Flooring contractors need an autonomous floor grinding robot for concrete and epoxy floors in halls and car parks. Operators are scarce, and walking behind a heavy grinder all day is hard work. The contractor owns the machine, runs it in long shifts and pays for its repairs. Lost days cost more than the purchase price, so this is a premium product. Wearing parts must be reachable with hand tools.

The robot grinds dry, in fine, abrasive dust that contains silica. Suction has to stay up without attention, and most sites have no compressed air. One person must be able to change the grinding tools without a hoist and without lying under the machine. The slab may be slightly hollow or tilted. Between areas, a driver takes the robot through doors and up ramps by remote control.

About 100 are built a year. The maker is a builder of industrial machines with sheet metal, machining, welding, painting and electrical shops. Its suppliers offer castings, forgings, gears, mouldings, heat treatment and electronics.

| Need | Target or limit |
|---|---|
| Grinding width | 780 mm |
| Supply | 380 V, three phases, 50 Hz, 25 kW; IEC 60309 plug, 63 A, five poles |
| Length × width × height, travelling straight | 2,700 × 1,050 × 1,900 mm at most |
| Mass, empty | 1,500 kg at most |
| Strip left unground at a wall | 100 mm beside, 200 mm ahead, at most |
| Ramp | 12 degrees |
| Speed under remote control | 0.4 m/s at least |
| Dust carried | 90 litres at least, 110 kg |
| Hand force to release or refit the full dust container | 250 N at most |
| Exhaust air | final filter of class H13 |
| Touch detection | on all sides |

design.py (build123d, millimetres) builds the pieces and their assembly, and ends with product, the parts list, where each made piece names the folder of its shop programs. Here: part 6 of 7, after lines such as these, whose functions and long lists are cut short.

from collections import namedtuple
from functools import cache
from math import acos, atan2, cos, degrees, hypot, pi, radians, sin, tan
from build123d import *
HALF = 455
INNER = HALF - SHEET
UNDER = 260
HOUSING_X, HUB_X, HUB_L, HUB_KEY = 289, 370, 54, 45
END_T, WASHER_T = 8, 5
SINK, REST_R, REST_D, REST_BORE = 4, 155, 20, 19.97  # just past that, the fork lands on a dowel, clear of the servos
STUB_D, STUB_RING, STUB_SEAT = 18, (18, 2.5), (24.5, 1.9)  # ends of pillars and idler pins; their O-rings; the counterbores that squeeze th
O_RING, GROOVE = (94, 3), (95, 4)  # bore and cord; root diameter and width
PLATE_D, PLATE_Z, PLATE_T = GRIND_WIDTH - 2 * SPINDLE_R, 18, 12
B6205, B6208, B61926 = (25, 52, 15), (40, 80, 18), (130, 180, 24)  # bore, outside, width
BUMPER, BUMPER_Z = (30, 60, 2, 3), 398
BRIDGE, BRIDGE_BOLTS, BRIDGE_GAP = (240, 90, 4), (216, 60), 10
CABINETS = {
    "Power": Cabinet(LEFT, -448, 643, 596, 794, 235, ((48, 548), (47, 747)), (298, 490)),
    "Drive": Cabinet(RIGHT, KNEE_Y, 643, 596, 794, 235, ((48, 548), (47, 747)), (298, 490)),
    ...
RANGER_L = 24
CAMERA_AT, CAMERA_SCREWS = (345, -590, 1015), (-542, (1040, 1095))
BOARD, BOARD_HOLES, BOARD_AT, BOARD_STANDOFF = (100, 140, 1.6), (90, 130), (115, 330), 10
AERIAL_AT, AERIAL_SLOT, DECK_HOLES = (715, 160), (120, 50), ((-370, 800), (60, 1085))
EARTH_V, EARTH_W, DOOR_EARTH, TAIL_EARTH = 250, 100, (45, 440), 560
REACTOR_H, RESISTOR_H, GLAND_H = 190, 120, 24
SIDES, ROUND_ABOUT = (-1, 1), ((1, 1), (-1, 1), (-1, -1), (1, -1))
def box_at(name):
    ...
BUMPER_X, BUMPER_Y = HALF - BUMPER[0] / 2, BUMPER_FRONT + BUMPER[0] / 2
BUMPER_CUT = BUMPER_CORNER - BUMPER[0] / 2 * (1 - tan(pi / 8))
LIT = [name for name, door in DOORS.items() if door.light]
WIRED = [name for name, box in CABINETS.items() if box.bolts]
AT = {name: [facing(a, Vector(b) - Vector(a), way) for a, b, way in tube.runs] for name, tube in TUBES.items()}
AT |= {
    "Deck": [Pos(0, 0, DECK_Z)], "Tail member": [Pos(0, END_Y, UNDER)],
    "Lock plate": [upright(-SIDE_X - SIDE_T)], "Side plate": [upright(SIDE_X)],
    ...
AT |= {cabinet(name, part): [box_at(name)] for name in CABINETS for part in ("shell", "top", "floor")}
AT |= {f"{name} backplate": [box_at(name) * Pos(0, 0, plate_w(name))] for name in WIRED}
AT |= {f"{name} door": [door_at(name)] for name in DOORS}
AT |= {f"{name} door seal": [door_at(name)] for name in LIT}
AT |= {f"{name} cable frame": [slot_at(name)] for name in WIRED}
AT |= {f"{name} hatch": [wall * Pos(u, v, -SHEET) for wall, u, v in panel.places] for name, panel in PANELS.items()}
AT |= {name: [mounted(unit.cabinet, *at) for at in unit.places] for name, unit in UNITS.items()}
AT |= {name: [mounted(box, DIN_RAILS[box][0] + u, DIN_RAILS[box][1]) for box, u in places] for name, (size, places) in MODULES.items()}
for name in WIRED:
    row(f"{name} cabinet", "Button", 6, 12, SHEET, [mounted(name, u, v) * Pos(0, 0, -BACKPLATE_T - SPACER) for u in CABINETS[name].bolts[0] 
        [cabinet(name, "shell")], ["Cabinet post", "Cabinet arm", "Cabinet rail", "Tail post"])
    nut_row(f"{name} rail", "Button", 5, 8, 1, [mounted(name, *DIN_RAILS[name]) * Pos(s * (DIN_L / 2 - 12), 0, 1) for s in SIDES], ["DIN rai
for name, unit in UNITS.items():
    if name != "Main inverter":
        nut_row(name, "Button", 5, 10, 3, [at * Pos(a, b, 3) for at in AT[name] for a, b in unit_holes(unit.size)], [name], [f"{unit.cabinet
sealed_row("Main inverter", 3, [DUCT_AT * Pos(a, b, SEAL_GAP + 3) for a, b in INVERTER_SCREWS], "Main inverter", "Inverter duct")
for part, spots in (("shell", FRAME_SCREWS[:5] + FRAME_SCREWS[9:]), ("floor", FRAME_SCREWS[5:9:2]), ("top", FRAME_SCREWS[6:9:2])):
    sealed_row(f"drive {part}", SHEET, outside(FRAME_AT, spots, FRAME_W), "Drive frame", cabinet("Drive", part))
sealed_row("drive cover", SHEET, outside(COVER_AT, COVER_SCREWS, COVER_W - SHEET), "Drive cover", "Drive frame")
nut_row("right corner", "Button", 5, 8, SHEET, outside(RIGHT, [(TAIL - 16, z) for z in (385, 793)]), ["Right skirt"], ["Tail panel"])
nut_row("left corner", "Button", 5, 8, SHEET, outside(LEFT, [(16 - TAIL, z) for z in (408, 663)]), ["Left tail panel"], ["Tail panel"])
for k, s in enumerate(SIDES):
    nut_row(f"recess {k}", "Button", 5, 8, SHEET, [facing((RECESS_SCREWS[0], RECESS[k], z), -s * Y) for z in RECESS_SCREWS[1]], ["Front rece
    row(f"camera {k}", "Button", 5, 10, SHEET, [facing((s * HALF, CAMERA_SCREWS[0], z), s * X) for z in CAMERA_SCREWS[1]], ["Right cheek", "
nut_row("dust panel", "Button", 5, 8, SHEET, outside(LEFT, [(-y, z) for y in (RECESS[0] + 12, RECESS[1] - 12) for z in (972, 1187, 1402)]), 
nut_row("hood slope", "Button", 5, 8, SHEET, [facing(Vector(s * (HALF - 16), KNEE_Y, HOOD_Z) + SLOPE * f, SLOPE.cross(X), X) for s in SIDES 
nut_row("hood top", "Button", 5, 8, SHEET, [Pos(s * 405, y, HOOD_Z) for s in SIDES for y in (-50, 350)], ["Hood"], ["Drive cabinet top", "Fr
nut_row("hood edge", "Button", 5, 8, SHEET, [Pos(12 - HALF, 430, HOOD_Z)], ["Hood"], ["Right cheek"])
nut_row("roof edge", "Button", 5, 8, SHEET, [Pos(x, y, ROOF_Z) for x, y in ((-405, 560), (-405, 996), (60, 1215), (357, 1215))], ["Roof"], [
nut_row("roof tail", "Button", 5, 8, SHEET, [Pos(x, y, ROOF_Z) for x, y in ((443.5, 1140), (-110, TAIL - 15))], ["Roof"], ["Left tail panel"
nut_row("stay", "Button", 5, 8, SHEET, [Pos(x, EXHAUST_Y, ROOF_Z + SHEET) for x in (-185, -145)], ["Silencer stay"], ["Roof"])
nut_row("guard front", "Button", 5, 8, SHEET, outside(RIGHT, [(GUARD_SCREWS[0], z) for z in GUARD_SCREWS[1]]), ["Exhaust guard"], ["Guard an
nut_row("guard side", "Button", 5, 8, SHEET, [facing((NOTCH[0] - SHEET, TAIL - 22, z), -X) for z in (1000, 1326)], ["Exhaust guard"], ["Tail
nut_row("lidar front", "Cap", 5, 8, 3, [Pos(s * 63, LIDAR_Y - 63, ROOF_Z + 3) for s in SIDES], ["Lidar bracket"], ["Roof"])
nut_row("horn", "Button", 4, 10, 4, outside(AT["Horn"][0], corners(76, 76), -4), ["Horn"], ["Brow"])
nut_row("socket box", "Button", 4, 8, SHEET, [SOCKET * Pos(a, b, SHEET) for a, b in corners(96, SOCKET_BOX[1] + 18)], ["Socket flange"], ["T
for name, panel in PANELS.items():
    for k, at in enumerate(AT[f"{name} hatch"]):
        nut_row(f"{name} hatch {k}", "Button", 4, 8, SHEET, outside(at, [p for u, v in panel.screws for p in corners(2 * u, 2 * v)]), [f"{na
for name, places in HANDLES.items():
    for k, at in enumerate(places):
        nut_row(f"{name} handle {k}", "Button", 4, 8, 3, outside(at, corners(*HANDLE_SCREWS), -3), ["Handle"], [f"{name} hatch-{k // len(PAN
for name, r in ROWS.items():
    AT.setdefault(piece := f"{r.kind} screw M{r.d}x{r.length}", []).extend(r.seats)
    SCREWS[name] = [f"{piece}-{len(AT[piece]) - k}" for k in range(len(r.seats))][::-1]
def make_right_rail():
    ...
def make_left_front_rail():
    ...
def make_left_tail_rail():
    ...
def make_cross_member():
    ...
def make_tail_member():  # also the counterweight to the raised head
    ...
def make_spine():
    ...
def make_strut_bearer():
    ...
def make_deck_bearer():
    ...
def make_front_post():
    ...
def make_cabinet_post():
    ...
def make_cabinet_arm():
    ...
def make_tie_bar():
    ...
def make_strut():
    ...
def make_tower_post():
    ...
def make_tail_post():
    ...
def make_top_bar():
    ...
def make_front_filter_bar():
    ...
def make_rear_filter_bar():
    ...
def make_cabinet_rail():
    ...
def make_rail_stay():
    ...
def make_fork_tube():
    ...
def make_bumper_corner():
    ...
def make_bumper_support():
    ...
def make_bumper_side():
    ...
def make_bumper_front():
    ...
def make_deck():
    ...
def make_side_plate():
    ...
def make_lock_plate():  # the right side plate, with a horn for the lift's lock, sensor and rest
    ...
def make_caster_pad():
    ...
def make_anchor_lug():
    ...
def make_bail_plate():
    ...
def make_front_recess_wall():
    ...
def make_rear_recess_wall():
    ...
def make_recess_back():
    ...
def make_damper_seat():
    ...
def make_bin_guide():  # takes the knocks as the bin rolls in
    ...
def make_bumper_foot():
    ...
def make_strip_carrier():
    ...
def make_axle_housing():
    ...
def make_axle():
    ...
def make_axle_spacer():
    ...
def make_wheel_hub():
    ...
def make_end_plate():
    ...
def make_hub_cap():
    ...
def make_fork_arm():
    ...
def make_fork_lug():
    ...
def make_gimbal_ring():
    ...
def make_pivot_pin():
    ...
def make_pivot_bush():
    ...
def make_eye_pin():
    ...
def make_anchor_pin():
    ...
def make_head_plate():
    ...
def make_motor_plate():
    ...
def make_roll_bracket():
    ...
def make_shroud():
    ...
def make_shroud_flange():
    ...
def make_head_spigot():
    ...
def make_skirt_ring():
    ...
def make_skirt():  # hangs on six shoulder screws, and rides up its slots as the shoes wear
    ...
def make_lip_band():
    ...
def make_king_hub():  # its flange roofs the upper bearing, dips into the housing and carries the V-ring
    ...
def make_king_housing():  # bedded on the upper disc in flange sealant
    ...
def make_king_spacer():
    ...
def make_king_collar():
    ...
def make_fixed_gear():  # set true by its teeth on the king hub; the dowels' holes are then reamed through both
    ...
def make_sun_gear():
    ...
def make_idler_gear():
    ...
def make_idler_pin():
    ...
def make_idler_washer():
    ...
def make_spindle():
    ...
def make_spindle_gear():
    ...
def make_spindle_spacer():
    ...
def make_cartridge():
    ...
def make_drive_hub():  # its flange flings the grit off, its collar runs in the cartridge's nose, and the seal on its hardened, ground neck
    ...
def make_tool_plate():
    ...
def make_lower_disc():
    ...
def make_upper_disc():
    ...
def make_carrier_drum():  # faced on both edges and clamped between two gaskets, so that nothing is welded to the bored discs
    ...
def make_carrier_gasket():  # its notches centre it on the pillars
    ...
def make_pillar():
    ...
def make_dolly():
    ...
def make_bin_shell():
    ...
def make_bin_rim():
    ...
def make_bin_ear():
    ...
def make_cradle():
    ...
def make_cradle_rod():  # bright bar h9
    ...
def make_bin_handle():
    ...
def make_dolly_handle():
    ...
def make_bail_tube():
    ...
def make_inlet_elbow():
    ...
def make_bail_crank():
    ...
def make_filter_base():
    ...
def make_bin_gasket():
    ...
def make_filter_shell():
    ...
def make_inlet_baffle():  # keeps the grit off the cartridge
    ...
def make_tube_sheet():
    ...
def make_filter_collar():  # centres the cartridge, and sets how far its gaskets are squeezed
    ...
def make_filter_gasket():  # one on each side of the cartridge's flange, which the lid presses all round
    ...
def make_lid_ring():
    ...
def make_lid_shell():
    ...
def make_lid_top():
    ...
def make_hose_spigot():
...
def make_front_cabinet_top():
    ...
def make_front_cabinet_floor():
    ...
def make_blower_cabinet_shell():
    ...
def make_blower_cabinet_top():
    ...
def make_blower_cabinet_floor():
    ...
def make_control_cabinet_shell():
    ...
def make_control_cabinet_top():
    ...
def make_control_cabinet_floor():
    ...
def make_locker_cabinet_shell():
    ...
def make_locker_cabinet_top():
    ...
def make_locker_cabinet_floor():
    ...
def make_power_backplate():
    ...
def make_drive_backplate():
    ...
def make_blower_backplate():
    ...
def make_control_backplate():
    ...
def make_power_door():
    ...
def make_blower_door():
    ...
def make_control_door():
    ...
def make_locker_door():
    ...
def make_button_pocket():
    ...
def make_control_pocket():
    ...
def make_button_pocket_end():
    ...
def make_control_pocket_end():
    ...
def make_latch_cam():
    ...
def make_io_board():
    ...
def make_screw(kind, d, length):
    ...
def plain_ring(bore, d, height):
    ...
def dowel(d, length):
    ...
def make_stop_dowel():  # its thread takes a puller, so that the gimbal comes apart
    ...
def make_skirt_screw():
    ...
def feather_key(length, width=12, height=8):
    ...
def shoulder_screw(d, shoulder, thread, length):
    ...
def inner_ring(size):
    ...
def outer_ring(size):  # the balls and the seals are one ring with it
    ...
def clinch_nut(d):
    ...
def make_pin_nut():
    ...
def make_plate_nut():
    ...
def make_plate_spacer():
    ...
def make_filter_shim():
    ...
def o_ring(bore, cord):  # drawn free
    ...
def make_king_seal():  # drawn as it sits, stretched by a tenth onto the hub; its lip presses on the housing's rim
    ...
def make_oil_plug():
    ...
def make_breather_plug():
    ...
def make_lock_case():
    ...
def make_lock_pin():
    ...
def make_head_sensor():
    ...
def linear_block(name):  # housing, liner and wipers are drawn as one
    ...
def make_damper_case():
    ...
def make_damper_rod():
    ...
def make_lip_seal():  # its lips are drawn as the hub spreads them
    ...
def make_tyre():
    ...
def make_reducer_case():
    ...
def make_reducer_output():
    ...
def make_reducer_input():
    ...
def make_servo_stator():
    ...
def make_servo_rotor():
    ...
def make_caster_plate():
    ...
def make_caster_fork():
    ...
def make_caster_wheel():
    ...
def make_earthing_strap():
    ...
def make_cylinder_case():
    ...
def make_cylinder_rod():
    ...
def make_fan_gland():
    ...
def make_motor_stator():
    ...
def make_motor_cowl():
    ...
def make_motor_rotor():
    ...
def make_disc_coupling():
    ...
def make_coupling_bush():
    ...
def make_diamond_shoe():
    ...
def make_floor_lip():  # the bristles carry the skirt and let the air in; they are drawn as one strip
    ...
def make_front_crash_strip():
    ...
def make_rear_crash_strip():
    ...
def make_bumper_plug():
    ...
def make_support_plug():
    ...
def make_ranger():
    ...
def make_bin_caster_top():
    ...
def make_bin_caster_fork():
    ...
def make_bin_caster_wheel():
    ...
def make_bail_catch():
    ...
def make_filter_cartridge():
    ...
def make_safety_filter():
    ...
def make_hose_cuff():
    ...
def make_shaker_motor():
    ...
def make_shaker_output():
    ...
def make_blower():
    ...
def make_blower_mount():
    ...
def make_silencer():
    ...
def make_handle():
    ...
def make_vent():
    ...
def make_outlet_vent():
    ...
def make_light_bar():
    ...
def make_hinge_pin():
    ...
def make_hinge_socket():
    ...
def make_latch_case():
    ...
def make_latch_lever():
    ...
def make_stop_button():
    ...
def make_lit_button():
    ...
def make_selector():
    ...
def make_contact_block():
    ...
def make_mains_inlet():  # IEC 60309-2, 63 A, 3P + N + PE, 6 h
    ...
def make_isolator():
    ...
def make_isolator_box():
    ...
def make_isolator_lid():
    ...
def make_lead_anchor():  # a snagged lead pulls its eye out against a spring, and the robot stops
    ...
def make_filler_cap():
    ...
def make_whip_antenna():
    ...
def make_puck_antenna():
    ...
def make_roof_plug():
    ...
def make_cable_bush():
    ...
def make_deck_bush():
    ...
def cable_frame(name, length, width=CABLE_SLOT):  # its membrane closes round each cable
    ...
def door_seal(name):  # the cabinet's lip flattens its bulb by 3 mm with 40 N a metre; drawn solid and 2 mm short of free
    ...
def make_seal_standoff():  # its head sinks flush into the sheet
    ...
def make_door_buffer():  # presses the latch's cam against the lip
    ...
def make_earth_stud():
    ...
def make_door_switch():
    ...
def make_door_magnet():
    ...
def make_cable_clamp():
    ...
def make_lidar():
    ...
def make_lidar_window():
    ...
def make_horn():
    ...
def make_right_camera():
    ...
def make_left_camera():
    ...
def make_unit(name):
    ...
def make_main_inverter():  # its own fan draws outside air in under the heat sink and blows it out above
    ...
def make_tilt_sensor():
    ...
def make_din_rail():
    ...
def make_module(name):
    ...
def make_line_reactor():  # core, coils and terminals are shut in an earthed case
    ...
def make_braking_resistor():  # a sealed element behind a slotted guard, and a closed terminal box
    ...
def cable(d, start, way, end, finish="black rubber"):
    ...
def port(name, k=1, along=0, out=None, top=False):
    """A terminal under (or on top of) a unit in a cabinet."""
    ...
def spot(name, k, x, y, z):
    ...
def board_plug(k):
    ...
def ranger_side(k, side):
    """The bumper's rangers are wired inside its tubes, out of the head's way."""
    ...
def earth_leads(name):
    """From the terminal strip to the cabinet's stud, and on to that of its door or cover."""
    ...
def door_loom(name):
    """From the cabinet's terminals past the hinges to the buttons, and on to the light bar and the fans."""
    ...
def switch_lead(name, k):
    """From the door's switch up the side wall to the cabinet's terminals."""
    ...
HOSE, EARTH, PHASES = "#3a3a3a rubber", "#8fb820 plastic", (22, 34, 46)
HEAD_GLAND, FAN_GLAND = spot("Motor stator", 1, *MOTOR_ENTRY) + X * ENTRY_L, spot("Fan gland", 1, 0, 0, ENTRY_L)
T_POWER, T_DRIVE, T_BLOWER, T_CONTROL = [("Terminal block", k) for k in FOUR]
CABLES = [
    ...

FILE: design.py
    cable(9, port("Branch fuses", 1, 9, 20), "z615 x240,y415,z585 y460,z580 x-240 x-262,y400 y215 z1130 y z", port("Control supply", 1, 0, 27)),
    cable(12, port("Branch fuses", 1, -16, 45), "z490 y445 x-280 y z", port("Traction supply", 1, 0, 45)),
    cable(12, port("Branch fuses", 1, -32, 36), "z860 x315,y335,z800 z548 y445 x-62 y795 x-262,z560 x,y,z720 z", port("Blower inverter", 1, 50, 27)),
    cable(6, port("Blower inverter", 1, 20, 15), "z1070 y z", port("Motor starter", 1, 0, 15)),
    # earth
    *[lead for name in WIRED for lead in earth_leads(name)],
    cable(7, port("Main breaker", 1, 14, 25), "z1235 y z", port(*T_POWER, -34, 25), EARTH),
    cable(7, (box_at("Power") * Pos(10, EARTH_V, EARTH_W + 3)).position, "x318 z715 y378 z600 x,y,z480 z", spot("Earth stud", 9, 0, 0, 12), EARTH),
    cable(7, spot("Earth stud", 8, 0, 0, 12), "y z", spot("Earth stud", 10, 0, 0, 12), EARTH),
    cable(7, spot("Earth stud", 13, 0, 0, 12), "y z", spot("Earth stud", 11, 0, 0, 12), EARTH),
    cable(4, spot("Earth stud", 15, 0, 0, 12), "x z", spot("Earth stud", 12, 0, 0, 12), EARTH),
    # motors
    cable(20, port("Main inverter", 1, -30, 78), "z590 x335,y-20,z510 @fork x298,y-110,z430 y-370 y-450,z485 @head x180,y-590,z y x", HEAD_GLAND),
    cable(9, port("Motor starter", 1, 0, 45), "z1000 y825 z760 x-150 y700,z568 y430 x240 y250,z580 x340,y70 x345,y10,z490 @fork x298,y-110,z400 y-400 x322,z450,y-450 y-500,z530 @head x190,y-560,z560 x102,y-630,z620 z y x", FAN_GLAND),
    cable(10, port("Main inverter", 1, 80, 85), "z600 x300,y220,z475 y430 x y z", spot("Braking resistor", 1, 0, 60, RESISTOR_H)),
    cable(12, port("Blower inverter", 1, -30, 70), "z800 y800,z700 z x y", spot("Blower", 1, 0, -150, 270)),
    cable(16, port("Traction supply", 1, 0, 36, True), "z1355 y z", port("Servo fuses", 1, 0, 36, True)),
    *[cable(12, port("Servo fuses", 1, 44 - 22 * k, 41), f"z{1160 - 22 * k} y z" if k < 3 else "z1130 y,z1070 z", port("Servo driver", k, -18, 41, True)) for k in (1, 2, 3)],
    cable(12, port("Servo driver", 1, 0, 30), "z590 x-235,y45,z540 z y", spot("Servo stator", 1, 0, 52, 106)),
    cable(12, port("Servo driver", 2, 0, 22), "z600 y160,z560 z328 y445 x y260 y160,z395 y20 z y", spot("Servo stator", 2, 0, 52, 106)),
    cable(12, port("Servo driver", 3, 0, 60), "z610 y240 x-150 z720 @cylinder y,z x", spot("Cylinder case", 1, -62, 0, 180)),
    cable(7, board_plug(4), "y1150 x22 z1380 y1092,z1445 x-97 y1020,z y x", spot("Shaker motor", 1, -150, 6, 14)),
    cable(4, port(*T_CONTROL, -14, 20, True), "z1380 x60,y1092,z1460 x-105 y1020,z y x", spot("Shaker motor", 1, -150, -6, 14)),
    # control
    cable(7, port("Control supply", 1, 20, 20), "z1145 y z", port(*T_DRIVE, -30)),
    cable(12, port(*T_CONTROL, -25, 24), "z1200 x385 z800 x290,y1100,z760 z600 x-40 y460 x300 y350 z1170 x,y,z1235 z", port(*T_POWER, 0, 26)),
    cable(12, port(*T_CONTROL, 0, 24), "z1210 y1144,z1160 z620 x-56 y445 x-315 y100 y20,z595 y-80 z1150 x,y,z1180 z", port(*T_DRIVE, 0, 26)),
    cable(10, port(*T_CONTROL, 25, 24), "z1215 x160,z1180 z660 x-70 y860 x-170,z850 x-315,y850,z880 z1020 y x,z1130 z", port(*T_BLOWER, 0, 26)),
    cable(6, port(*T_POWER, -30, 10), "z1215 y z", port("Contactor", 1, 18, 10)),
    cable(5, port("Contactor", 1, -10, 10), "z1240 y z", port("Contactor", 2, 10, 10)),
    cable(5, port("Contactor", 2, -5, 10), "z1240 y z", port("Phase monitor", 1, 0, 10)),
    cable(7, port(*T_POWER, -16, 28), "z1235 x345,y200,z1205 y z", port("Main inverter", 1, 0, 110, True)),
    cable(6, port(*T_DRIVE, 25, 15), "z", port("Servo driver", 1, -5, 15, True)),
    *[cable(6, port("Servo driver", k, -15, 110, True), "z1045 y z", port("Servo driver", k + 1, 15, 110, True)) for k in (1, 2)],
    cable(6, port(*T_BLOWER, -25, 15, True), "z1345 y z", port("Blower inverter", 1, 30, 15, True)),
    cable(7, port(*T_CONTROL, 28, 14, True), "z1365 x z", port("Safety relay", 1, 0, 14, True)),
    cable(4, port("Tilt sensor"), "z1400 y x z", port("Safety relay", 1, -10, 69, True)),
    cable(5, port(*T_CONTROL, -28, 14, True), "z1370 x z", port("Router", 1, 14, 14, True)),
    cable(6, port(*T_CONTROL, -12, 11), "z", port("Computer", 1, 50, 11, True)),
    cable(6, port("Router", 1, 0, 50), "z", port("Computer", 1, -28, 50, True)),
    cable(7, port(*T_CONTROL, 35, 12), "z1225 x,y1104,z1200 z y", board_plug(1)),
    cable(5, port("Computer", 1, 60, 40), "z975 x z y", board_plug(3)),
    *[loom for name in LIT for loom in door_loom(name)],
    *[switch_lead(name, k) for k, name in enumerate(LIT, 1)],
    # sensors and signals
    cable(5, spot("Head sensor", 1, 0, 0, 35), "x-360 y-10 z560 x-280,y-86,z610 z1120 x,y,z1170 z", port(*T_DRIVE, -14, 10)),
    cable(5, board_plug(5), "y1120 z420 x200,y x380,z x", spot("Ranger", 5, 0, -5, RANGER_L)),
    cable(5, spot("Ranger", 5, 0, 5, RANGER_L), "x400 y1132 x20,z495 x-36 y815 z440 x-330,z x-390,y x", spot("Ranger", 4, 0, 5, RANGER_L)),
    cable(5, spot("Ranger", 4, 0, -5, RANGER_L), "x-390 x-170,y810 y445,z420 x-260 y170 x-400,y130 x,y60,z y", ranger_side(1, 1)),
    *[cable(5, ranger_side(k, s), f"y{BUMPER_Y + BUMPER_CUT} x{s * (BUMPER_X - BUMPER_CUT)},y x", ranger_side(3, -s)) for k, s in enumerate(SIDES, 1)],
    cable(5, port("Safety relay", 1, 8, 60), "z1190 x60 z720 x-36,z500 y470 z405 x-250,y430 y180 x-419,y120,z385 y-260 x-405,y-285 y,z x", (18 - HALF, -310, BUMPER_Z - 37)),
    cable(5, port("Safety relay", 1, -8, 72), f"z1170 x76 z705 x-80 z495 y870 x{DECK_HOLES[0][0]},y{DECK_HOLES[0][1]},z420 z244 x,y z", (-HALF - 7, 1020, UNDER)),
    cable(5, port("Safety relay", 1, -16, 24), f"z1160 y1145 x86 z600 x{DECK_HOLES[1][0]},y{DECK_HOLES[1][1]},z450 z x", spot("Lead anchor", 1, -19, -25, -36)),
    cable(5, port("Router", 1, 0, 42, True), "z1418 x20,y1095 x-45 y1200,z y", spot("Whip antenna", 1, 0, 0, 10)),
    cable(5, port("Router", 1, 14, 42, True), "z1408 x20,y1110 x-60 y1180,z1330 x-80,y1240,z x,y1238 y", spot("Whip antenna", 2, 0, 0, 10)),
    cable(6, port("Router", 1, 0, 14, True), "z1500 x20,y1092 x-36 y1020,z1535 y980,z1570 y560 y520,z1535 x,y z", spot("Lidar", 1, 0, 0, 0)),
    *[cable(5, port("Router", 1, 14 * (k - 1), 28, True), f"z{1500 - 10 * k} x20,y1105 x{-36 - 9 * k} y1020,z1535 y980,z1570 y560 y520,z{1535 - 9 * k} y460 x,y z", spot("Puck antenna", 3 - k, 0, 0, 10)) for k in (1, 2)],
    *[cable(6, port("Router", 1, 14 * (k - 1), 58, True), f"z{1475 - 12 * k} x20,y1118 x{-55 - 10 * k} y1020,z1535 y980,z1570 y600 y540,z1425 y-150 x{s * 200},y-250,z1330 x{s * 315},y-480,z1100 x,z y", spot(name, 1, s * (CAMERA_AT[0] - INNER), 56, 0))
      for k, s, name in ((1, 1, "Left camera"), (2, -1, "Right camera"))],
    cable(5, board_plug(2), "y1127 x5 z1432 x-85 y1020,z1535 y980,z1570 y560 y520,z1505 y300 x,y220,z y", spot("Horn", 1, 0, 0, 30)),
]


if __name__ == "__main__":
    right_rail = make_right_rail()
    left_front_rail = make_left_front_rail()
    left_tail_rail = make_left_tail_rail()
    cross_member = make_cross_member()
    tail_member = make_tail_member()
    spine = make_spine()
    strut_bearer = make_strut_bearer()
    deck_bearer = make_deck_bearer()
    front_post = make_front_post()
    cabinet_post = make_cabinet_post()
    cabinet_arm = make_cabinet_arm()
    tie_bar = make_tie_bar()
    strut = make_strut()
    tower_post = make_tower_post()
    tail_post = make_tail_post()
    top_bar = make_top_bar()
    front_filter_bar = make_front_filter_bar()
    rear_filter_bar = make_rear_filter_bar()
    cabinet_rail = make_cabinet_rail()
    rail_stay = make_rail_stay()
    fork_tube = make_fork_tube()
    bumper_side = make_bumper_side()
    bumper_corner = make_bumper_corner()
    bumper_front = make_bumper_front()
    bumper_support = make_bumper_support()
    deck = make_deck()
    lock_plate = make_lock_plate()
    side_plate = make_side_plate()
    caster_pad = make_caster_pad()
    anchor_lug = make_anchor_lug()
    bail_plate = make_bail_plate()
    front_recess_wall = make_front_recess_wall()
    rear_recess_wall = make_rear_recess_wall()
    recess_back = make_recess_back()
    guide_block = linear_block("Guide block")
    floating_block = linear_block("Floating block")
    damper_seat = make_damper_seat()
    bin_guide = make_bin_guide()
    bail_stop = dowel(12, 35)
    bail_catch = make_bail_catch()
    axle_housing = make_axle_housing()
    axle = make_axle()
    wheel_hub = make_wheel_hub()
    tyre = make_tyre()
    hub_cap = make_hub_cap()
    axle_spacer = make_axle_spacer()
    reducer_case = make_reducer_case()
    reducer_output = make_reducer_output()
    reducer_input = make_reducer_input()
    servo_stator = make_servo_stator()
    servo_rotor = make_servo_rotor()
    caster_plate = make_caster_plate()
    caster_fork = make_caster_fork()
    caster_wheel = make_caster_wheel()
    earthing_strap = make_earthing_strap()
    bearing_6208_inner = inner_ring(B6208)
    bearing_6208_outer = outer_ring(B6208)
    long_key = feather_key(80)
    hub_key = feather_key(HUB_KEY)
    key = feather_key(28)
    end_plate = make_end_plate()
    fork_arm = make_fork_arm()
    fork_lug = make_fork_lug()
    gimbal_ring = make_gimbal_ring()
    pivot_pin = make_pivot_pin()
    pivot_bush = make_pivot_bush()
    stop_dowel = make_stop_dowel()
    heavy_washer = plain_ring(13, 35, WASHER_T)
    pin_nut = make_pin_nut()
    cylinder_case = make_cylinder_case()
    cylinder_rod = make_cylinder_rod()

    eye_pin = make_eye_pin()
    anchor_pin = make_anchor_pin()
    lock_case = make_lock_case()
    lock_pin = make_lock_pin()
    fork_rest = dowel(REST_D, 50)
    head_sensor = make_head_sensor()
    head_plate = make_head_plate()
    motor_plate = make_motor_plate()
    roll_bracket = make_roll_bracket()
    shroud = make_shroud()
    shroud_flange = make_shroud_flange()
    skirt_ring = make_skirt_ring()
    skirt = make_skirt()
    skirt_screw = make_skirt_screw()
    floor_lip = make_floor_lip()
    lip_band = make_lip_band()
    head_spigot = make_head_spigot()
    filler_cap = make_filler_cap()
    breather_plug = make_breather_plug()
    motor_stator = make_motor_stator()
    motor_rotor = make_motor_rotor()
    motor_cowl = make_motor_cowl()
    fan_gland = make_fan_gland()
    sun_gear = make_sun_gear()
    king_hub = make_king_hub()
    king_housing = make_king_housing()
    king_seal = make_king_seal()
    motor_key = feather_key(80)
    bearing_61926_inner = inner_ring(B61926)
    bearing_61926_outer = outer_ring(B61926)
    king_spacer = make_king_spacer()
    king_collar = make_king_collar()
    king_dowel = dowel(8, 30)
    fixed_gear = make_fixed_gear()
    lower_disc = make_lower_disc()
    upper_disc = make_upper_disc()
    carrier_drum = make_carrier_drum()
    carrier_gasket = make_carrier_gasket()
    oil_plug = make_oil_plug()
    stub_seal = o_ring(*STUB_RING)
    pillar = make_pillar()
    idler_pin = make_idler_pin()
    idler_gear = make_idler_gear()
    bearing_6205_inner = inner_ring(B6205)
    bearing_6205_outer = outer_ring(B6205)
    idler_washer = make_idler_washer()
    cartridge = make_cartridge()
    spindle = make_spindle()
    spindle_gear = make_spindle_gear()
    drive_hub = make_drive_hub()
    spindle_spacer = make_spindle_spacer()
    lip_seal = make_lip_seal()
    cartridge_seal = o_ring(*O_RING)
    disc_coupling = make_disc_coupling()
    coupling_bush = make_coupling_bush()
    tool_plate = make_tool_plate()
    diamond_shoe = make_diamond_shoe()
    shoe_magnet = dowel(20, PLATE_T)
    bumper_foot = make_bumper_foot()
    bumper_plug = make_bumper_plug()
    support_plug = make_support_plug()
    front_crash_strip = make_front_crash_strip()
    strip_carrier = make_strip_carrier()
    rear_crash_strip = make_rear_crash_strip()
    ranger = make_ranger()
    dolly = make_dolly()
    bin_shell = make_bin_shell()
    bin_rim = make_bin_rim()
    cradle = make_cradle()
    cradle_rod = make_cradle_rod()
    damper_case = make_damper_case()
    damper_rod = make_damper_rod()
    bin_ear = make_bin_ear()
    bin_handle = make_bin_handle()
    dolly_handle = make_dolly_handle()
    bin_caster_top = make_bin_caster_top()
    bin_caster_fork = make_bin_caster_fork()
    bin_caster_wheel = make_bin_caster_wheel()
    bail_tube = make_bail_tube()
    bail_crank = make_bail_crank()
    crank_dowel = dowel(12, 30)
    bail_screw = shoulder_screw(12, 25, 10, 16)
    filter_base = make_filter_base()
    bin_gasket = make_bin_gasket()
    filter_shell = make_filter_shell()
    tube_sheet = make_tube_sheet()
    filter_collar = make_filter_collar()
    filter_cartridge = make_filter_cartridge()
    filter_gasket = make_filter_gasket()
    filter_shim = make_filter_shim()
    inlet_baffle = make_inlet_baffle()
    inlet_elbow = make_inlet_elbow()
    lid_ring = make_lid_ring()
    lid_shell = make_lid_shell()
    lid_top = make_lid_top()
    hose_spigot = make_hose_spigot()
    filter_neck = make_filter_neck()
    safety_filter = make_safety_filter()
    hose_cuff = make_hose_cuff()
    shaker_bridge = make_shaker_bridge()
    bridge_spacer = plain_ring(6.4, 12, BRIDGE_GAP)
    shaker_motor = make_shaker_motor()
    shaker_output = make_shaker_output()
    shaker_shaft = make_shaker_shaft()
    shaker_key = feather_key(25, 5, 5)
    shaker_wing = make_shaker_wing()
    shaker_disc = make_shaker_disc()
    blower = make_blower()
    blower_mount = make_blower_mount()
    exhaust_pipe = make_exhaust_pipe()
    silencer = make_silencer()
    silencer_stay = make_silencer_stay()
    right_cheek = make_right_cheek()
    right_skirt = make_right_skirt()
    left_cheek = make_left_cheek()
    left_tail_panel = make_left_tail_panel()
    dust_panel = make_dust_panel()
    lid_panel = make_lid_panel()
    tail_panel = make_tail_panel()
    hood = make_hood()
    roof = make_roof()
    brow = make_brow()
    exhaust_guard = make_exhaust_guard()
    brow_rim = make_brow_rim()
    guard_angle = make_guard_angle()
    plinth = make_plinth()
    handle = make_handle()
    socket_box = make_socket_box()
    socket_flange = make_socket_flange()
    socket_lid = make_socket_lid()
    mains_inlet = make_mains_inlet()
    isolator = make_isolator()
    isolator_box = make_isolator_box()
    isolator_lid = make_isolator_lid()
    lead_anchor = make_lead_anchor()
    whip_antenna = make_whip_antenna()
    lidar_bracket = make_lidar_bracket()
    lidar_cap = make_lidar_cap()
    lidar = make_lidar()
    lidar_window = make_lidar_window()
    puck_antenna = make_puck_antenna()
    roof_plug = make_roof_plug()
    horn = make_horn()
    right_camera = make_right_camera()
    left_camera = make_left_camera()
    front_cabinet_shell = make_front_cabinet_shell()
    front_cabinet_top = make_front_cabinet_top()
    front_cabinet_floor = make_front_cabinet_floor()
    inverter_duct = make_inverter_duct()
    duct_side = make_duct_side()
    inverter_seal = make_inverter_seal()
    drive_cabinet_shell = make_drive_cabinet_shell()
    drive_cabinet_top = make_drive_cabinet_top()
    drive_cabinet_floor = make_drive_cabinet_floor()
    drive_frame = make_drive_frame()
    drive_cover = make_drive_cover()
    cover_seal = make_cover_seal()
    seal_standoff = make_seal_standoff()
    plate_spacer = make_plate_spacer()
    plate_nut = make_plate_nut()
    hinge_pin = make_hinge_pin()
    hinge_socket = make_hinge_socket()
    latch_case = make_latch_case()
    latch_lever = make_latch_lever()
    latch_cam = make_latch_cam()
    vent = make_vent()
    outlet_vent = make_outlet_vent()
    light_bar = make_light_bar()
    button_pocket = make_button_pocket()
    button_pocket_end = make_button_pocket_end()
    control_pocket = make_control_pocket()
    control_pocket_end = make_control_pocket_end()
    stop_button = make_stop_button()
    reset_button = make_lit_button()
    start_button = make_lit_button()
    selector = make_selector()
    contact_block = make_contact_block()
    din_rail = make_din_rail()
    io_board = make_io_board()
    board_standoff = plain_ring(3, 4.2, BOARD_STANDOFF)
    door_switch = make_door_switch()
    door_magnet = make_door_magnet()
    door_buffer = make_door_buffer()
    cabinet_seal = make_cabinet_seal()
    earth_stud = make_earth_stud()
    aerial_cable_frame = cable_frame("Aerial cable frame", *AERIAL_SLOT)
    deck_bush = make_deck_bush()
    cable_bush = make_cable_bush()
    cable_clamp = make_cable_clamp()
    line_reactor = make_line_reactor()
    braking_resistor = make_braking_resistor()
    blower_cabinet_shell = make_blower_cabinet_shell()
    blower_cabinet_top = make_blower_cabinet_top()
    blower_cabinet_floor = make_blower_cabinet_floor()
    control_cabinet_shell = make_control_cabinet_shell()
    control_cabinet_top = make_control_cabinet_top()
    control_cabinet_floor = make_control_cabinet_floor()
    locker_cabinet_shell = make_locker_cabinet_shell()
    locker_cabinet_top = make_locker_cabinet_top()
    locker_cabinet_floor = make_locker_cabinet_floor()
    power_backplate = make_power_backplate()
    drive_backplate = make_drive_backplate()
    blower_backplate = make_blower_backplate()
    control_backplate = make_control_backplate()
    power_door = make_power_door()
    blower_door = make_blower_door()
    control_door = make_control_door()
    locker_door = make_locker_door()
    power_door_seal = door_seal("Power")
    blower_door_seal = door_seal("Blower")
    control_door_seal = door_seal("Control")
    power_cable_frame = cable_frame("Power cable frame", CABINETS["Power"].slot[1])
    drive_cable_frame = cable_frame("Drive cable frame", CABINETS["Drive"].slot[1])
    blower_cable_frame = cable_frame("Blower cable frame", CABINETS["Blower"].slot[1])
    control_cable_frame = cable_frame("Control cable frame", CABINETS["Control"].slot[1])
    large_hatch = make_large_hatch()
    low_hatch = make_low_hatch()
    blower_hatch = make_blower_hatch()
    tail_hatch = make_tail_hatch()
    rear_hatch = make_rear_hatch()
    main_inverter = make_main_inverter()
    mains_filter = make_unit("Mains filter")
    branch_fuses = make_unit("Branch fuses")
    traction_supply = make_unit("Traction supply")
    servo_driver = make_unit("Servo driver")
    blower_inverter = make_unit("Blower inverter")
    computer = make_unit("Computer")
    tilt_sensor = make_tilt_sensor()
    main_breaker = make_module("Main breaker")
    contactor = make_module("Contactor")
    phase_monitor = make_module("Phase monitor")
    control_supply = make_module("Control supply")
    end_bracket = make_module("End bracket")
    servo_fuses = make_module("Servo fuses")
    motor_starter = make_module("Motor starter")
    safety_relay = make_module("Safety relay")
    router = make_module("Router")
    terminal_block = make_module("Terminal block")
    clinch_nut_m5 = clinch_nut(5)
    clinch_nut_m4 = clinch_nut(4)
    cap_screw_m10x20 = make_screw("Cap", 10, 20)
    hex_screw_m10x50 = make_screw("Hex", 10, 50)
    cap_screw_m6x20 = make_screw("Cap", 6, 20)
    hex_screw_m16x35 = make_screw("Hex", 16, 35)
    button_screw_m10x40 = make_screw("Button", 10, 40)
    cap_screw_m12x80 = make_screw("Cap", 12, 80)
    cap_screw_m12x70 = make_screw("Cap", 12, 70)
    button_screw_m8x16 = make_screw("Button", 8, 16)
    cap_screw_m6x45 = make_screw("Cap", 6, 45)
    cap_screw_m6x55 = make_screw("Cap", 6, 55)
    hex_screw_m12x25 = make_screw("Hex", 12, 25)
    cap_screw_m8x25 = make_screw("Cap", 8, 25)
    button_screw_m6x16 = make_screw("Button", 6, 16)
    hex_screw_m16x100 = make_screw("Hex", 16, 100)
    flat_screw_m10x30 = make_screw("Flat", 10, 30)
    hex_screw_m10x40 = make_screw("Hex", 10, 40)
    hex_screw_m10x25 = make_screw("Hex", 10, 25)
    hex_screw_m12x30 = make_screw("Hex", 12, 30)
    button_screw_m8x20 = make_screw("Button", 8, 20)
    cap_screw_m10x25 = make_screw("Cap", 10, 25)
    hex_screw_m10x35 = make_screw("Hex", 10, 35)
    hex_screw_m10x20 = make_screw("Hex", 10, 20)
    button_screw_m5x30 = make_screw("Button", 5, 30)
    hex_screw_m6x20 = make_screw("Hex", 6, 20)
    hex_screw_m8x20 = make_screw("Hex", 8, 20)
    cap_screw_m5x12 = make_screw("Cap", 5, 12)
    button_screw_m6x20 = make_screw("Button", 6, 20)
    button_screw_m5x8 = make_screw("Button", 5, 8)
    hex_screw_m8x16 = make_screw("Hex", 8, 16)
    button_screw_m10x16 = make_screw("Button", 10, 16)
    hex_screw_m8x12 = make_screw("Hex", 8, 12)
    button_screw_m8x12 = make_screw("Button", 8, 12)
    button_screw_m6x12 = make_screw("Button", 6, 12)
    button_screw_m5x10 = make_screw("Button", 5, 10)
    button_screw_m4x10 = make_screw("Button", 4, 10)
    button_screw_m3x6 = make_screw("Button", 3, 6)
    button_screw_m5x12 = make_screw("Button", 5, 12)
    cap_screw_m5x8 = make_screw("Cap", 5, 8)
    flat_screw_m4x10 = make_screw("Flat", 4, 10)
    button_screw_m4x8 = make_screw("Button", 4, 8)
    button_screw_m4x16 = make_screw("Button", 4, 16)

    assembly = Compound(children=[
        AT["Right rail"][0] * right_rail,  # Right rail-1
        AT["Left front rail"][0] * left_front_rail,  # Left front rail-1
        AT["Left tail rail"][0] * left_tail_rail,  # Left tail rail-1
        *[at * cross_member for at in AT["Cross member"]],  # Cross member
        AT["Tail member"][0] * tail_member,  # Tail member-1
        AT["Spine"][0] * spine,  # Spine-1
        *[at * strut_bearer for at in AT["Strut bearer"]],  # Strut bearer
        *[at * deck_bearer for at in AT["Deck bearer"]],  # Deck bearer
        *[at * front_post for at in AT["Front post"]],  # Front post
        *[at * cabinet_post for at in AT["Cabinet post"]],  # Cabinet post
        *[at * cabinet_arm for at in AT["Cabinet arm"]],  # Cabinet arm
        *[at * tie_bar for at in AT["Tie bar"]],  # Tie bar
        *[at * strut for at in AT["Strut"]],  # Strut
        *[at * tower_post for at in AT["Tower post"]],  # Tower post
        *[at * tail_post for at in AT["Tail post"]],  # Tail post
        *[at * top_bar for at in AT["Top bar"]],  # Top bar
        AT["Front filter bar"][0] * front_filter_bar,  # Front filter bar-1
        AT["Rear filter bar"][0] * rear_filter_bar,  # Rear filter bar-1
        *[at * cabinet_rail for at in AT["Cabinet rail"]],  # Cabinet rail
        AT["Rail stay"][0] * rail_stay,  # Rail stay-1
        AT["Fork tube"][0] * fork_tube,  # Fork tube-1
        *[at * bumper_side for at in AT["Bumper side"]],  # Bumper side
        *[at * bumper_corner for at in AT["Bumper corner"]],  # Bumper corner
        AT["Bumper front"][0] * bumper_front,  # Bumper front-1
        *[at * bumper_support for at in AT["Bumper support"]],  # Bumper support
        AT["Deck"][0] * deck,  # Deck-1
        AT["Lock plate"][0] * lock_plate,  # Lock plate-1
        AT["Side plate"][0] * side_plate,  # Side plate-1
        *[at * caster_pad for at in AT["Caster pad"]],  # Caster pad
        *[at * anchor_lug for at in AT["Anchor lug"]],  # Anchor lug
        *[at * bail_plate for at in AT["Bail plate"]],  # Bail plate
        AT["Front recess wall"][0] * front_recess_wall,  # Front recess wall-1
        AT["Rear recess wall"][0] * rear_recess_wall,  # Rear recess wall-1
        AT["Recess back"][0] * recess_back,  # Recess back-1
        *[at * guide_block for at in AT["Guide block"]],  # Guide block
        *[at * floating_block for at in AT["Floating block"]],  # Floating block
        *[at * damper_seat for at in AT["Damper seat"]],  # Damper seat
        *[at * bin_guide for at in AT["Bin guide"]],  # Bin guide
        *[at * bail_stop for at in AT["Bail stop"]],  # Bail stop
        *[at * bail_catch for at in AT["Bail catch"]],  # Bail catch
        *[at * axle_housing for at in AT["Axle housing"]],  # Axle housing
        *[at * axle for at in AT["Axle"]],  # Axle
        *[at * wheel_hub for at in AT["Wheel hub"]],  # Wheel hub
        *[at * tyre for at in AT["Tyre"]],  # Tyre
        *[at * hub_cap for at in AT["Hub cap"]],  # Hub cap
        *[at * axle_spacer for at in AT["Axle spacer"]],  # Axle spacer
        *[at * reducer_case for at in AT["Reducer case"]],  # Reducer case
        *[at * reducer_output for at in AT["Reducer output"]],  # Reducer output
        *[at * reducer_input for at in AT["Reducer input"]],  # Reducer input
        *[at * servo_stator for at in AT["Servo stator"]],  # Servo stator
        *[at * servo_rotor for at in AT["Servo rotor"]],  # Servo rotor
        *[at * caster_plate for at in AT["Caster plate"]],  # Caster plate
        *[at * caster_fork for at in AT["Caster fork"]],  # Caster fork
        *[at * caster_wheel for at in AT["Caster wheel"]],  # Caster wheel
        AT["Earthing strap"][0] * earthing_strap,  # Earthing strap-1
        *[at * bearing_6208_inner for at in AT["Bearing 6208 inner"]],  # Bearing 6208 inner
        *[at * bearing_6208_outer for at in AT["Bearing 6208 outer"]],  # Bearing 6208 outer
        *[at * long_key for at in AT["Long key"]],  # Long key
        *[at * hub_key for at in AT["Hub key"]],  # Hub key
        *[at * key for at in AT["Key"]],  # Key
        *[at * end_plate for at in AT["End plate"]],  # End plate
        *[at * fork_arm for at in AT["Fork arm"]],  # Fork arm
        *[at * fork_lug for at in AT["Fork lug"]],  # Fork lug
        AT["Gimbal ring"][0] * gimbal_ring,  # Gimbal ring-1
        *[at * pivot_pin for at in AT["Pivot pin"]],  # Pivot pin
        *[at * pivot_bush for at in AT["Pivot bush"]],  # Pivot bush
        *[at * stop_dowel for at in AT["Stop dowel"]],  # Stop dowel
        *[at * heavy_washer for at in AT["Heavy washer"]],  # Heavy washer
        *[at * pin_nut for at in AT["Pin nut"]],  # Pin nut
        AT["Cylinder case"][0] * cylinder_case,  # Cylinder case-1
        AT["Cylinder rod"][0] * cylinder_rod,  # Cylinder rod-1
        AT["Eye pin"][0] * eye_pin,  # Eye pin-1
        AT["Anchor pin"][0] * anchor_pin,  # Anchor pin-1
        AT["Lock case"][0] * lock_case,  # Lock case-1
        AT["Lock pin"][0] * lock_pin,  # Lock pin-1
        AT["Fork rest"][0] * fork_rest,  # Fork rest-1
        AT["Head sensor"][0] * head_sensor,  # Head sensor-1
        AT["Head plate"][0] * head_plate,  # Head plate-1
        AT["Motor plate"][0] * motor_plate,  # Motor plate-1
        *[at * roll_bracket for at in AT["Roll bracket"]],  # Roll bracket
        AT["Shroud"][0] * shroud,  # Shroud-1
        AT["Shroud flange"][0] * shroud_flange,  # Shroud flange-1
        AT["Skirt ring"][0] * skirt_ring,  # Skirt ring-1
        AT["Skirt"][0] * skirt,  # Skirt-1
        *[at * skirt_screw for at in AT["Skirt screw"]],  # Skirt screw
        AT["Floor lip"][0] * floor_lip,  # Floor lip-1
        AT["Lip band"][0] * lip_band,  # Lip band-1
        AT["Head spigot"][0] * head_spigot,  # Head spigot-1
        AT["Filler cap"][0] * filler_cap,  # Filler cap-1
        AT["Breather plug"][0] * breather_plug,  # Breather plug-1
        AT["Motor stator"][0] * motor_stator,  # Motor stator-1
        AT["Motor rotor"][0] * motor_rotor,  # Motor rotor-1
        AT["Motor cowl"][0] * motor_cowl,  # Motor cowl-1
        AT["Fan gland"][0] * fan_gland,  # Fan gland-1
        AT["Sun gear"][0] * sun_gear,  # Sun gear-1
        AT["King hub"][0] * king_hub,  # King hub-1
        AT["King housing"][0] * king_housing,  # King housing-1
        AT["King seal"][0] * king_seal,  # King seal-1
        AT["Motor key"][0] * motor_key,  # Motor key-1
        *[at * bearing_61926_inner for at in AT["Bearing 61926 inner"]],  # Bearing 61926 inner
        *[at * bearing_61926_outer for at in AT["Bearing 61926 outer"]],  # Bearing 61926 outer
        AT["King spacer"][0] * king_spacer,  # King spacer-1
        AT["King collar"][0] * king_collar,  # King collar-1
        *[at * king_dowel for at in AT["King dowel"]],  # King dowel
        AT["Fixed gear"][0] * fixed_gear,  # Fixed gear-1
        AT["Lower disc"][0] * lower_disc,  # Lower disc-1
        AT["Upper disc"][0] * upper_disc,  # Upper disc-1
        AT["Carrier drum"][0] * carrier_drum,  # Carrier drum-1
        *[at * carrier_gasket for at in AT["Carrier gasket"]],  # Carrier gasket
        *[at * oil_plug for at in AT["Oil plug"]],  # Oil plug
        *[at * stub_seal for at in AT["Stub seal"]],  # Stub seal
        *[at * pillar for at in AT["Pillar"]],  # Pillar
        *[at * idler_pin for at in AT["Idler pin"]],  # Idler pin
        *[at * idler_gear for at in AT["Idler gear"]],  # Idler gear
        *[at * bearing_6205_inner for at in AT["Bearing 6205 inner"]],  # Bearing 6205 inner
        *[at * bearing_6205_outer for at in AT["Bearing 6205 outer"]],  # Bearing 6205 outer
        *[at * idler_washer for at in AT["Idler washer"]],  # Idler washer
        *[at * cartridge for at in AT["Cartridge"]],  # Cartridge
        *[at * spindle for at in AT["Spindle"]],  # Spindle
        *[at * spindle_gear for at in AT["Spindle gear"]],  # Spindle gear
        *[at * drive_hub for at in AT["Drive hub"]],  # Drive hub
        *[at * spindle_spacer for at in AT["Spindle spacer"]],  # Spindle spacer
        *[at * lip_seal for at in AT["Lip seal"]],  # Lip seal
        *[at * cartridge_seal for at in AT["Cartridge seal"]],  # Cartridge seal
        *[at * disc_coupling for at in AT["Disc coupling"]],  # Disc coupling
        *[at * coupling_bush for at in AT["Coupling bush"]],  # Coupling bush
        *[at * tool_plate for at in AT["Tool plate"]],  # Tool plate
        *[at * diamond_shoe for at in AT["Diamond shoe"]],  # Diamond shoe
        *[at * shoe_magnet for at in AT["Shoe magnet"]],  # Shoe magnet
        *[at * bumper_foot for at in AT["Bumper foot"]],  # Bumper foot
        *[at * bumper_plug for at in AT["Bumper plug"]],  # Bumper plug
        *[at * support_plug for at in AT["Support plug"]],  # Support plug
        AT["Front crash strip"][0] * front_crash_strip,  # Front crash strip-1
        AT["Strip carrier"][0] * strip_carrier,  # Strip carrier-1
        AT["Rear crash strip"][0] * rear_crash_strip,  # Rear crash strip-1
        *[at * ranger for at in AT["Ranger"]],  # Ranger
        AT["Dolly"][0] * dolly,  # Dolly-1
        AT["Bin shell"][0] * bin_shell,  # Bin shell-1
        AT["Bin rim"][0] * bin_rim,  # Bin rim-1
        AT["Cradle"][0] * cradle,  # Cradle-1
        *[at * cradle_rod for at in AT["Cradle rod"]],  # Cradle rod
        *[at * damper_case for at in AT["Damper case"]],  # Damper case
        *[at * damper_rod for at in AT["Damper rod"]],  # Damper rod
        *[at * bin_ear for at in AT["Bin ear"]],  # Bin ear
        AT["Bin handle"][0] * bin_handle,  # Bin handle-1
        AT["Dolly handle"][0] * dolly_handle,  # Dolly handle-1
        *[at * bin_caster_top for at in AT["Bin caster top"]],  # Bin caster top
        *[at * bin_caster_fork for at in AT["Bin caster fork"]],  # Bin caster fork
        *[at * bin_caster_wheel for at in AT["Bin caster wheel"]],  # Bin caster wheel
        AT["Bail tube"][0] * bail_tube,  # Bail tube-1
        *[at * bail_crank for at in AT["Bail crank"]],  # Bail crank
        *[at * crank_dowel for at in AT["Crank dowel"]],  # Crank dowel
        *[at * bail_screw for at in AT["Bail screw"]],  # Bail screw
        AT["Filter base"][0] * filter_base,  # Filter base-1
        AT["Bin gasket"][0] * bin_gasket,  # Bin gasket-1
        AT["Filter shell"][0] * filter_shell,  # Filter shell-1
        AT["Tube sheet"][0] * tube_sheet,  # Tube sheet-1
        AT["Filter collar"][0] * filter_collar,  # Filter collar-1
        AT["Filter cartridge"][0] * filter_cartridge,  # Filter cartridge-1
        *[at * filter_gasket for at in AT["Filter gasket"]],  # Filter gasket
        *[at * filter_shim for at in AT["Filter shim"]],  # Filter shim
        AT["Inlet baffle"][0] * inlet_baffle,  # Inlet baffle-1
        AT["Inlet elbow"][0] * inlet_elbow,  # Inlet elbow-1
        AT["Lid ring"][0] * lid_ring,  # Lid ring-1
        AT["Lid shell"][0] * lid_shell,  # Lid shell-1
        AT["Lid top"][0] * lid_top,  # Lid top-1
        AT["Hose spigot"][0] * hose_spigot,  # Hose spigot-1
        AT["Filter neck"][0] * filter_neck,  # Filter neck-1
        AT["Safety filter"][0] * safety_filter,  # Safety filter-1
        *[at * hose_cuff for at in AT["Hose cuff"]],  # Hose cuff
        AT["Shaker bridge"][0] * shaker_bridge,  # Shaker bridge-1
        *[at * bridge_spacer for at in AT["Bridge spacer"]],  # Bridge spacer
        AT["Shaker motor"][0] * shaker_motor,  # Shaker motor-1
        AT["Shaker output"][0] * shaker_output,  # Shaker output-1
        AT["Shaker shaft"][0] * shaker_shaft,  # Shaker shaft-1
        AT["Shaker key"][0] * shaker_key,  # Shaker key-1
        *[at * shaker_wing for at in AT["Shaker wing"]],  # Shaker wing
        AT["Shaker disc"][0] * shaker_disc,  # Shaker disc-1
        AT["Blower"][0] * blower,  # Blower-1
        *[at * blower_mount for at in AT["Blower mount"]],  # Blower mount
        AT["Exhaust pipe"][0] * exhaust_pipe,  # Exhaust pipe-1
        AT["Silencer"][0] * silencer,  # Silencer-1
        AT["Silencer stay"][0] * silencer_stay,  # Silencer stay-1
        AT["Right cheek"][0] * right_cheek,  # Right cheek-1
        AT["Right skirt"][0] * right_skirt,  # Right skirt-1
        AT["Left cheek"][0] * left_cheek,  # Left cheek-1
        AT["Left tail panel"][0] * left_tail_panel,  # Left tail panel-1
        AT["Dust panel"][0] * dust_panel,  # Dust panel-1
        AT["Lid panel"][0] * lid_panel,  # Lid panel-1
        AT["Tail panel"][0] * tail_panel,  # Tail panel-1
        AT["Hood"][0] * hood,  # Hood-1
        AT["Roof"][0] * roof,  # Roof-1
        AT["Brow"][0] * brow,  # Brow-1
        AT["Exhaust guard"][0] * exhaust_guard,  # Exhaust guard-1
        AT["Brow rim"][0] * brow_rim,  # Brow rim-1
        AT["Guard angle"][0] * guard_angle,  # Guard angle-1
        AT["Plinth"][0] * plinth,  # Plinth-1
        *[at * handle for at in AT["Handle"]],  # Handle
        AT["Socket box"][0] * socket_box,  # Socket box-1
        AT["Socket flange"][0] * socket_flange,  # Socket flange-1
        AT["Socket lid"][0] * socket_lid,  # Socket lid-1
        AT["Mains inlet"][0] * mains_inlet,  # Mains inlet-1
        AT["Isolator"][0] * isolator,  # Isolator-1
        AT["Isolator box"][0] * isolator_box,  # Isolator box-1
        AT["Isolator lid"][0] * isolator_lid,  # Isolator lid-1
        AT["Lead anchor"][0] * lead_anchor,  # Lead anchor-1
        *[at * whip_antenna for at in AT["Whip antenna"]],  # Whip antenna
        AT["Lidar bracket"][0] * lidar_bracket,  # Lidar bracket-1
        AT["Lidar cap"][0] * lidar_cap,  # Lidar cap-1
        AT["Lidar"][0] * lidar,  # Lidar-1
        AT["Lidar window"][0] * lidar_window,  # Lidar window-1
        *[at * puck_antenna for at in AT["Puck antenna"]],  # Puck antenna
        *[at * roof_plug for at in AT["Roof plug"]],  # Roof plug
        AT["Horn"][0] * horn,  # Horn-1
        AT["Right camera"][0] * right_camera,  # Right camera-1
        AT["Left camera"][0] * left_camera,  # Left camera-1
        AT["Front cabinet shell"][0] * front_cabinet_shell,  # Front cabinet shell-1
        AT["Front cabinet top"][0] * front_cabinet_top,  # Front cabinet top-1
        AT["Front cabinet floor"][0] * front_cabinet_floor,  # Front cabinet floor-1
        AT["Inverter duct"][0] * inverter_duct,  # Inverter duct-1
        *[at * duct_side for at in AT["Duct side"]],  # Duct side
        AT["Inverter seal"][0] * inverter_seal,  # Inverter seal-1
        AT["Drive cabinet shell"][0] * drive_cabinet_shell,  # Drive cabinet shell-1
        AT["Drive cabinet top"][0] * drive_cabinet_top,  # Drive cabinet top-1
        AT["Drive cabinet floor"][0] * drive_cabinet_floor,  # Drive cabinet floor-1
        AT["Drive frame"][0] * drive_frame,  # Drive frame-1

        AT["Drive cover"][0] * drive_cover,  # Drive cover-1
        AT["Cover seal"][0] * cover_seal,  # Cover seal-1
        *[at * seal_standoff for at in AT["Seal standoff"]],  # Seal standoff
        *[at * plate_spacer for at in AT["Plate spacer"]],  # Plate spacer
        *[at * plate_nut for at in AT["Plate nut"]],  # Plate nut
        *[at * hinge_pin for at in AT["Hinge pin"]],  # Hinge pin
        *[at * hinge_socket for at in AT["Hinge socket"]],  # Hinge socket
        *[at * latch_case for at in AT["Latch case"]],  # Latch case
        *[at * latch_lever for at in AT["Latch lever"]],  # Latch lever
        *[at * latch_cam for at in AT["Latch cam"]],  # Latch cam
        *[at * vent for at in AT["Vent"]],  # Vent
        *[at * outlet_vent for at in AT["Outlet vent"]],  # Outlet vent
        *[at * light_bar for at in AT["Light bar"]],  # Light bar
        *[at * button_pocket for at in AT["Button pocket"]],  # Button pocket
        *[at * button_pocket_end for at in AT["Button pocket end"]],  # Button pocket end
        AT["Control pocket"][0] * control_pocket,  # Control pocket-1
        *[at * control_pocket_end for at in AT["Control pocket end"]],  # Control pocket end
        *[at * stop_button for at in AT["Stop button"]],  # Stop button
        *[at * reset_button for at in AT["Reset button"]],  # Reset button
        *[at * start_button for at in AT["Start button"]],  # Start button
        *[at * selector for at in AT["Selector"]],  # Selector
        *[at * contact_block for at in AT["Contact block"]],  # Contact block
        *[at * din_rail for at in AT["DIN rail"]],  # DIN rail
        AT["IO board"][0] * io_board,  # IO board-1
        *[at * board_standoff for at in AT["Board standoff"]],  # Board standoff
        *[at * door_switch for at in AT["Door switch"]],  # Door switch
        *[at * door_magnet for at in AT["Door magnet"]],  # Door magnet
        *[at * door_buffer for at in AT["Door buffer"]],  # Door buffer
        AT["Cabinet seal"][0] * cabinet_seal,  # Cabinet seal-1
        *[at * earth_stud for at in AT["Earth stud"]],  # Earth stud
        AT["Aerial cable frame"][0] * aerial_cable_frame,  # Aerial cable frame-1
        *[at * deck_bush for at in AT["Deck bush"]],  # Deck bush
        AT["Cable bush"][0] * cable_bush,  # Cable bush-1
        AT["Cable clamp"][0] * cable_clamp,  # Cable clamp-1
        AT["Line reactor"][0] * line_reactor,  # Line reactor-1
        AT["Braking resistor"][0] * braking_resistor,  # Braking resistor-1
        AT["Blower cabinet shell"][0] * blower_cabinet_shell,  # Blower cabinet shell-1
        AT["Blower cabinet top"][0] * blower_cabinet_top,  # Blower cabinet top-1
        AT["Blower cabinet floor"][0] * blower_cabinet_floor,  # Blower cabinet floor-1
        AT["Control cabinet shell"][0] * control_cabinet_shell,  # Control cabinet shell-1
        AT["Control cabinet top"][0] * control_cabinet_top,  # Control cabinet top-1
        AT["Control cabinet floor"][0] * control_cabinet_floor,  # Control cabinet floor-1
        AT["Locker cabinet shell"][0] * locker_cabinet_shell,  # Locker cabinet shell-1
        AT["Locker cabinet top"][0] * locker_cabinet_top,  # Locker cabinet top-1
        AT["Locker cabinet floor"][0] * locker_cabinet_floor,  # Locker cabinet floor-1
        AT["Power backplate"][0] * power_backplate,  # Power backplate-1
        AT["Drive backplate"][0] * drive_backplate,  # Drive backplate-1
        AT["Blower backplate"][0] * blower_backplate,  # Blower backplate-1
        AT["Control backplate"][0] * control_backplate,  # Control backplate-1
        AT["Power door"][0] * power_door,  # Power door-1
        AT["Blower door"][0] * blower_door,  # Blower door-1
        AT["Control door"][0] * control_door,  # Control door-1
        AT["Locker door"][0] * locker_door,  # Locker door-1
        AT["Power door seal"][0] * power_door_seal,  # Power door seal-1
        AT["Blower door seal"][0] * blower_door_seal,  # Blower door seal-1
        AT["Control door seal"][0] * control_door_seal,  # Control door seal-1
        AT["Power cable frame"][0] * power_cable_frame,  # Power cable frame-1
        AT["Drive cable frame"][0] * drive_cable_frame,  # Drive cable frame-1
        AT["Blower cable frame"][0] * blower_cable_frame,  # Blower cable frame-1
        AT["Control cable frame"][0] * control_cable_frame,  # Control cable frame-1
        AT["Large hatch"][0] * large_hatch,  # Large hatch-1
        *[at * low_hatch for at in AT["Low hatch"]],  # Low hatch
        AT["Blower hatch"][0] * blower_hatch,  # Blower hatch-1
        AT["Tail hatch"][0] * tail_hatch,  # Tail hatch-1
        AT["Rear hatch"][0] * rear_hatch,  # Rear hatch-1
        AT["Main inverter"][0] * main_inverter,  # Main inverter-1
        AT["Mains filter"][0] * mains_filter,  # Mains filter-1
        AT["Branch fuses"][0] * branch_fuses,  # Branch fuses-1
        AT["Traction supply"][0] * traction_supply,  # Traction supply-1
        *[at * servo_driver for at in AT["Servo driver"]],  # Servo driver
        AT["Blower inverter"][0] * blower_inverter,  # Blower inverter-1
        AT["Computer"][0] * computer,  # Computer-1
        AT["Tilt sensor"][0] * tilt_sensor,  # Tilt sensor-1
        AT["Main breaker"][0] * main_breaker,  # Main breaker-1
        *[at * contactor for at in AT["Contactor"]],  # Contactor
        AT["Phase monitor"][0] * phase_monitor,  # Phase monitor-1
        AT["Control supply"][0] * control_supply,  # Control supply-1
        *[at * end_bracket for at in AT["End bracket"]],  # End bracket
        AT["Servo fuses"][0] * servo_fuses,  # Servo fuses-1
        AT["Motor starter"][0] * motor_starter,  # Motor starter-1
        AT["Safety relay"][0] * safety_relay,  # Safety relay-1
        AT["Router"][0] * router,  # Router-1
        *[at * terminal_block for at in AT["Terminal block"]],  # Terminal block
        *[at * clinch_nut_m5 for at in AT["Clinch nut M5"]],  # Clinch nut M5
        *[at * clinch_nut_m4 for at in AT["Clinch nut M4"]],  # Clinch nut M4
        *[at * cap_screw_m10x20 for at in AT["Cap screw M10x20"]],  # Cap screw M10x20
        *[at * hex_screw_m10x50 for at in AT["Hex screw M10x50"]],  # Hex screw M10x50
        *[at * cap_screw_m6x20 for at in AT["Cap screw M6x20"]],  # Cap screw M6x20
        *[at * hex_screw_m16x35 for at in AT["Hex screw M16x35"]],  # Hex screw M16x35
        *[at * button_screw_m10x40 for at in AT["Button screw M10x40"]],  # Button screw M10x40
        *[at * cap_screw_m12x80 for at in AT["Cap screw M12x80"]],  # Cap screw M12x80
        *[at * cap_screw_m12x70 for at in AT["Cap screw M12x70"]],  # Cap screw M12x70
        *[at * button_screw_m8x16 for at in AT["Button screw M8x16"]],  # Button screw M8x16
        AT["Cap screw M6x45"][0] * cap_screw_m6x45,  # Cap screw M6x45-1
        *[at * cap_screw_m6x55 for at in AT["Cap screw M6x55"]],  # Cap screw M6x55
        *[at * hex_screw_m12x25 for at in AT["Hex screw M12x25"]],  # Hex screw M12x25
        *[at * cap_screw_m8x25 for at in AT["Cap screw M8x25"]],  # Cap screw M8x25
        *[at * button_screw_m6x16 for at in AT["Button screw M6x16"]],  # Button screw M6x16
        AT["Hex screw M16x100"][0] * hex_screw_m16x100,  # Hex screw M16x100-1
        *[at * flat_screw_m10x30 for at in AT["Flat screw M10x30"]],  # Flat screw M10x30
        *[at * hex_screw_m10x40 for at in AT["Hex screw M10x40"]],  # Hex screw M10x40
        *[at * hex_screw_m10x25 for at in AT["Hex screw M10x25"]],  # Hex screw M10x25
        *[at * hex_screw_m12x30 for at in AT["Hex screw M12x30"]],  # Hex screw M12x30
        *[at * button_screw_m8x20 for at in AT["Button screw M8x20"]],  # Button screw M8x20
        *[at * cap_screw_m10x25 for at in AT["Cap screw M10x25"]],  # Cap screw M10x25
        *[at * hex_screw_m10x35 for at in AT["Hex screw M10x35"]],  # Hex screw M10x35
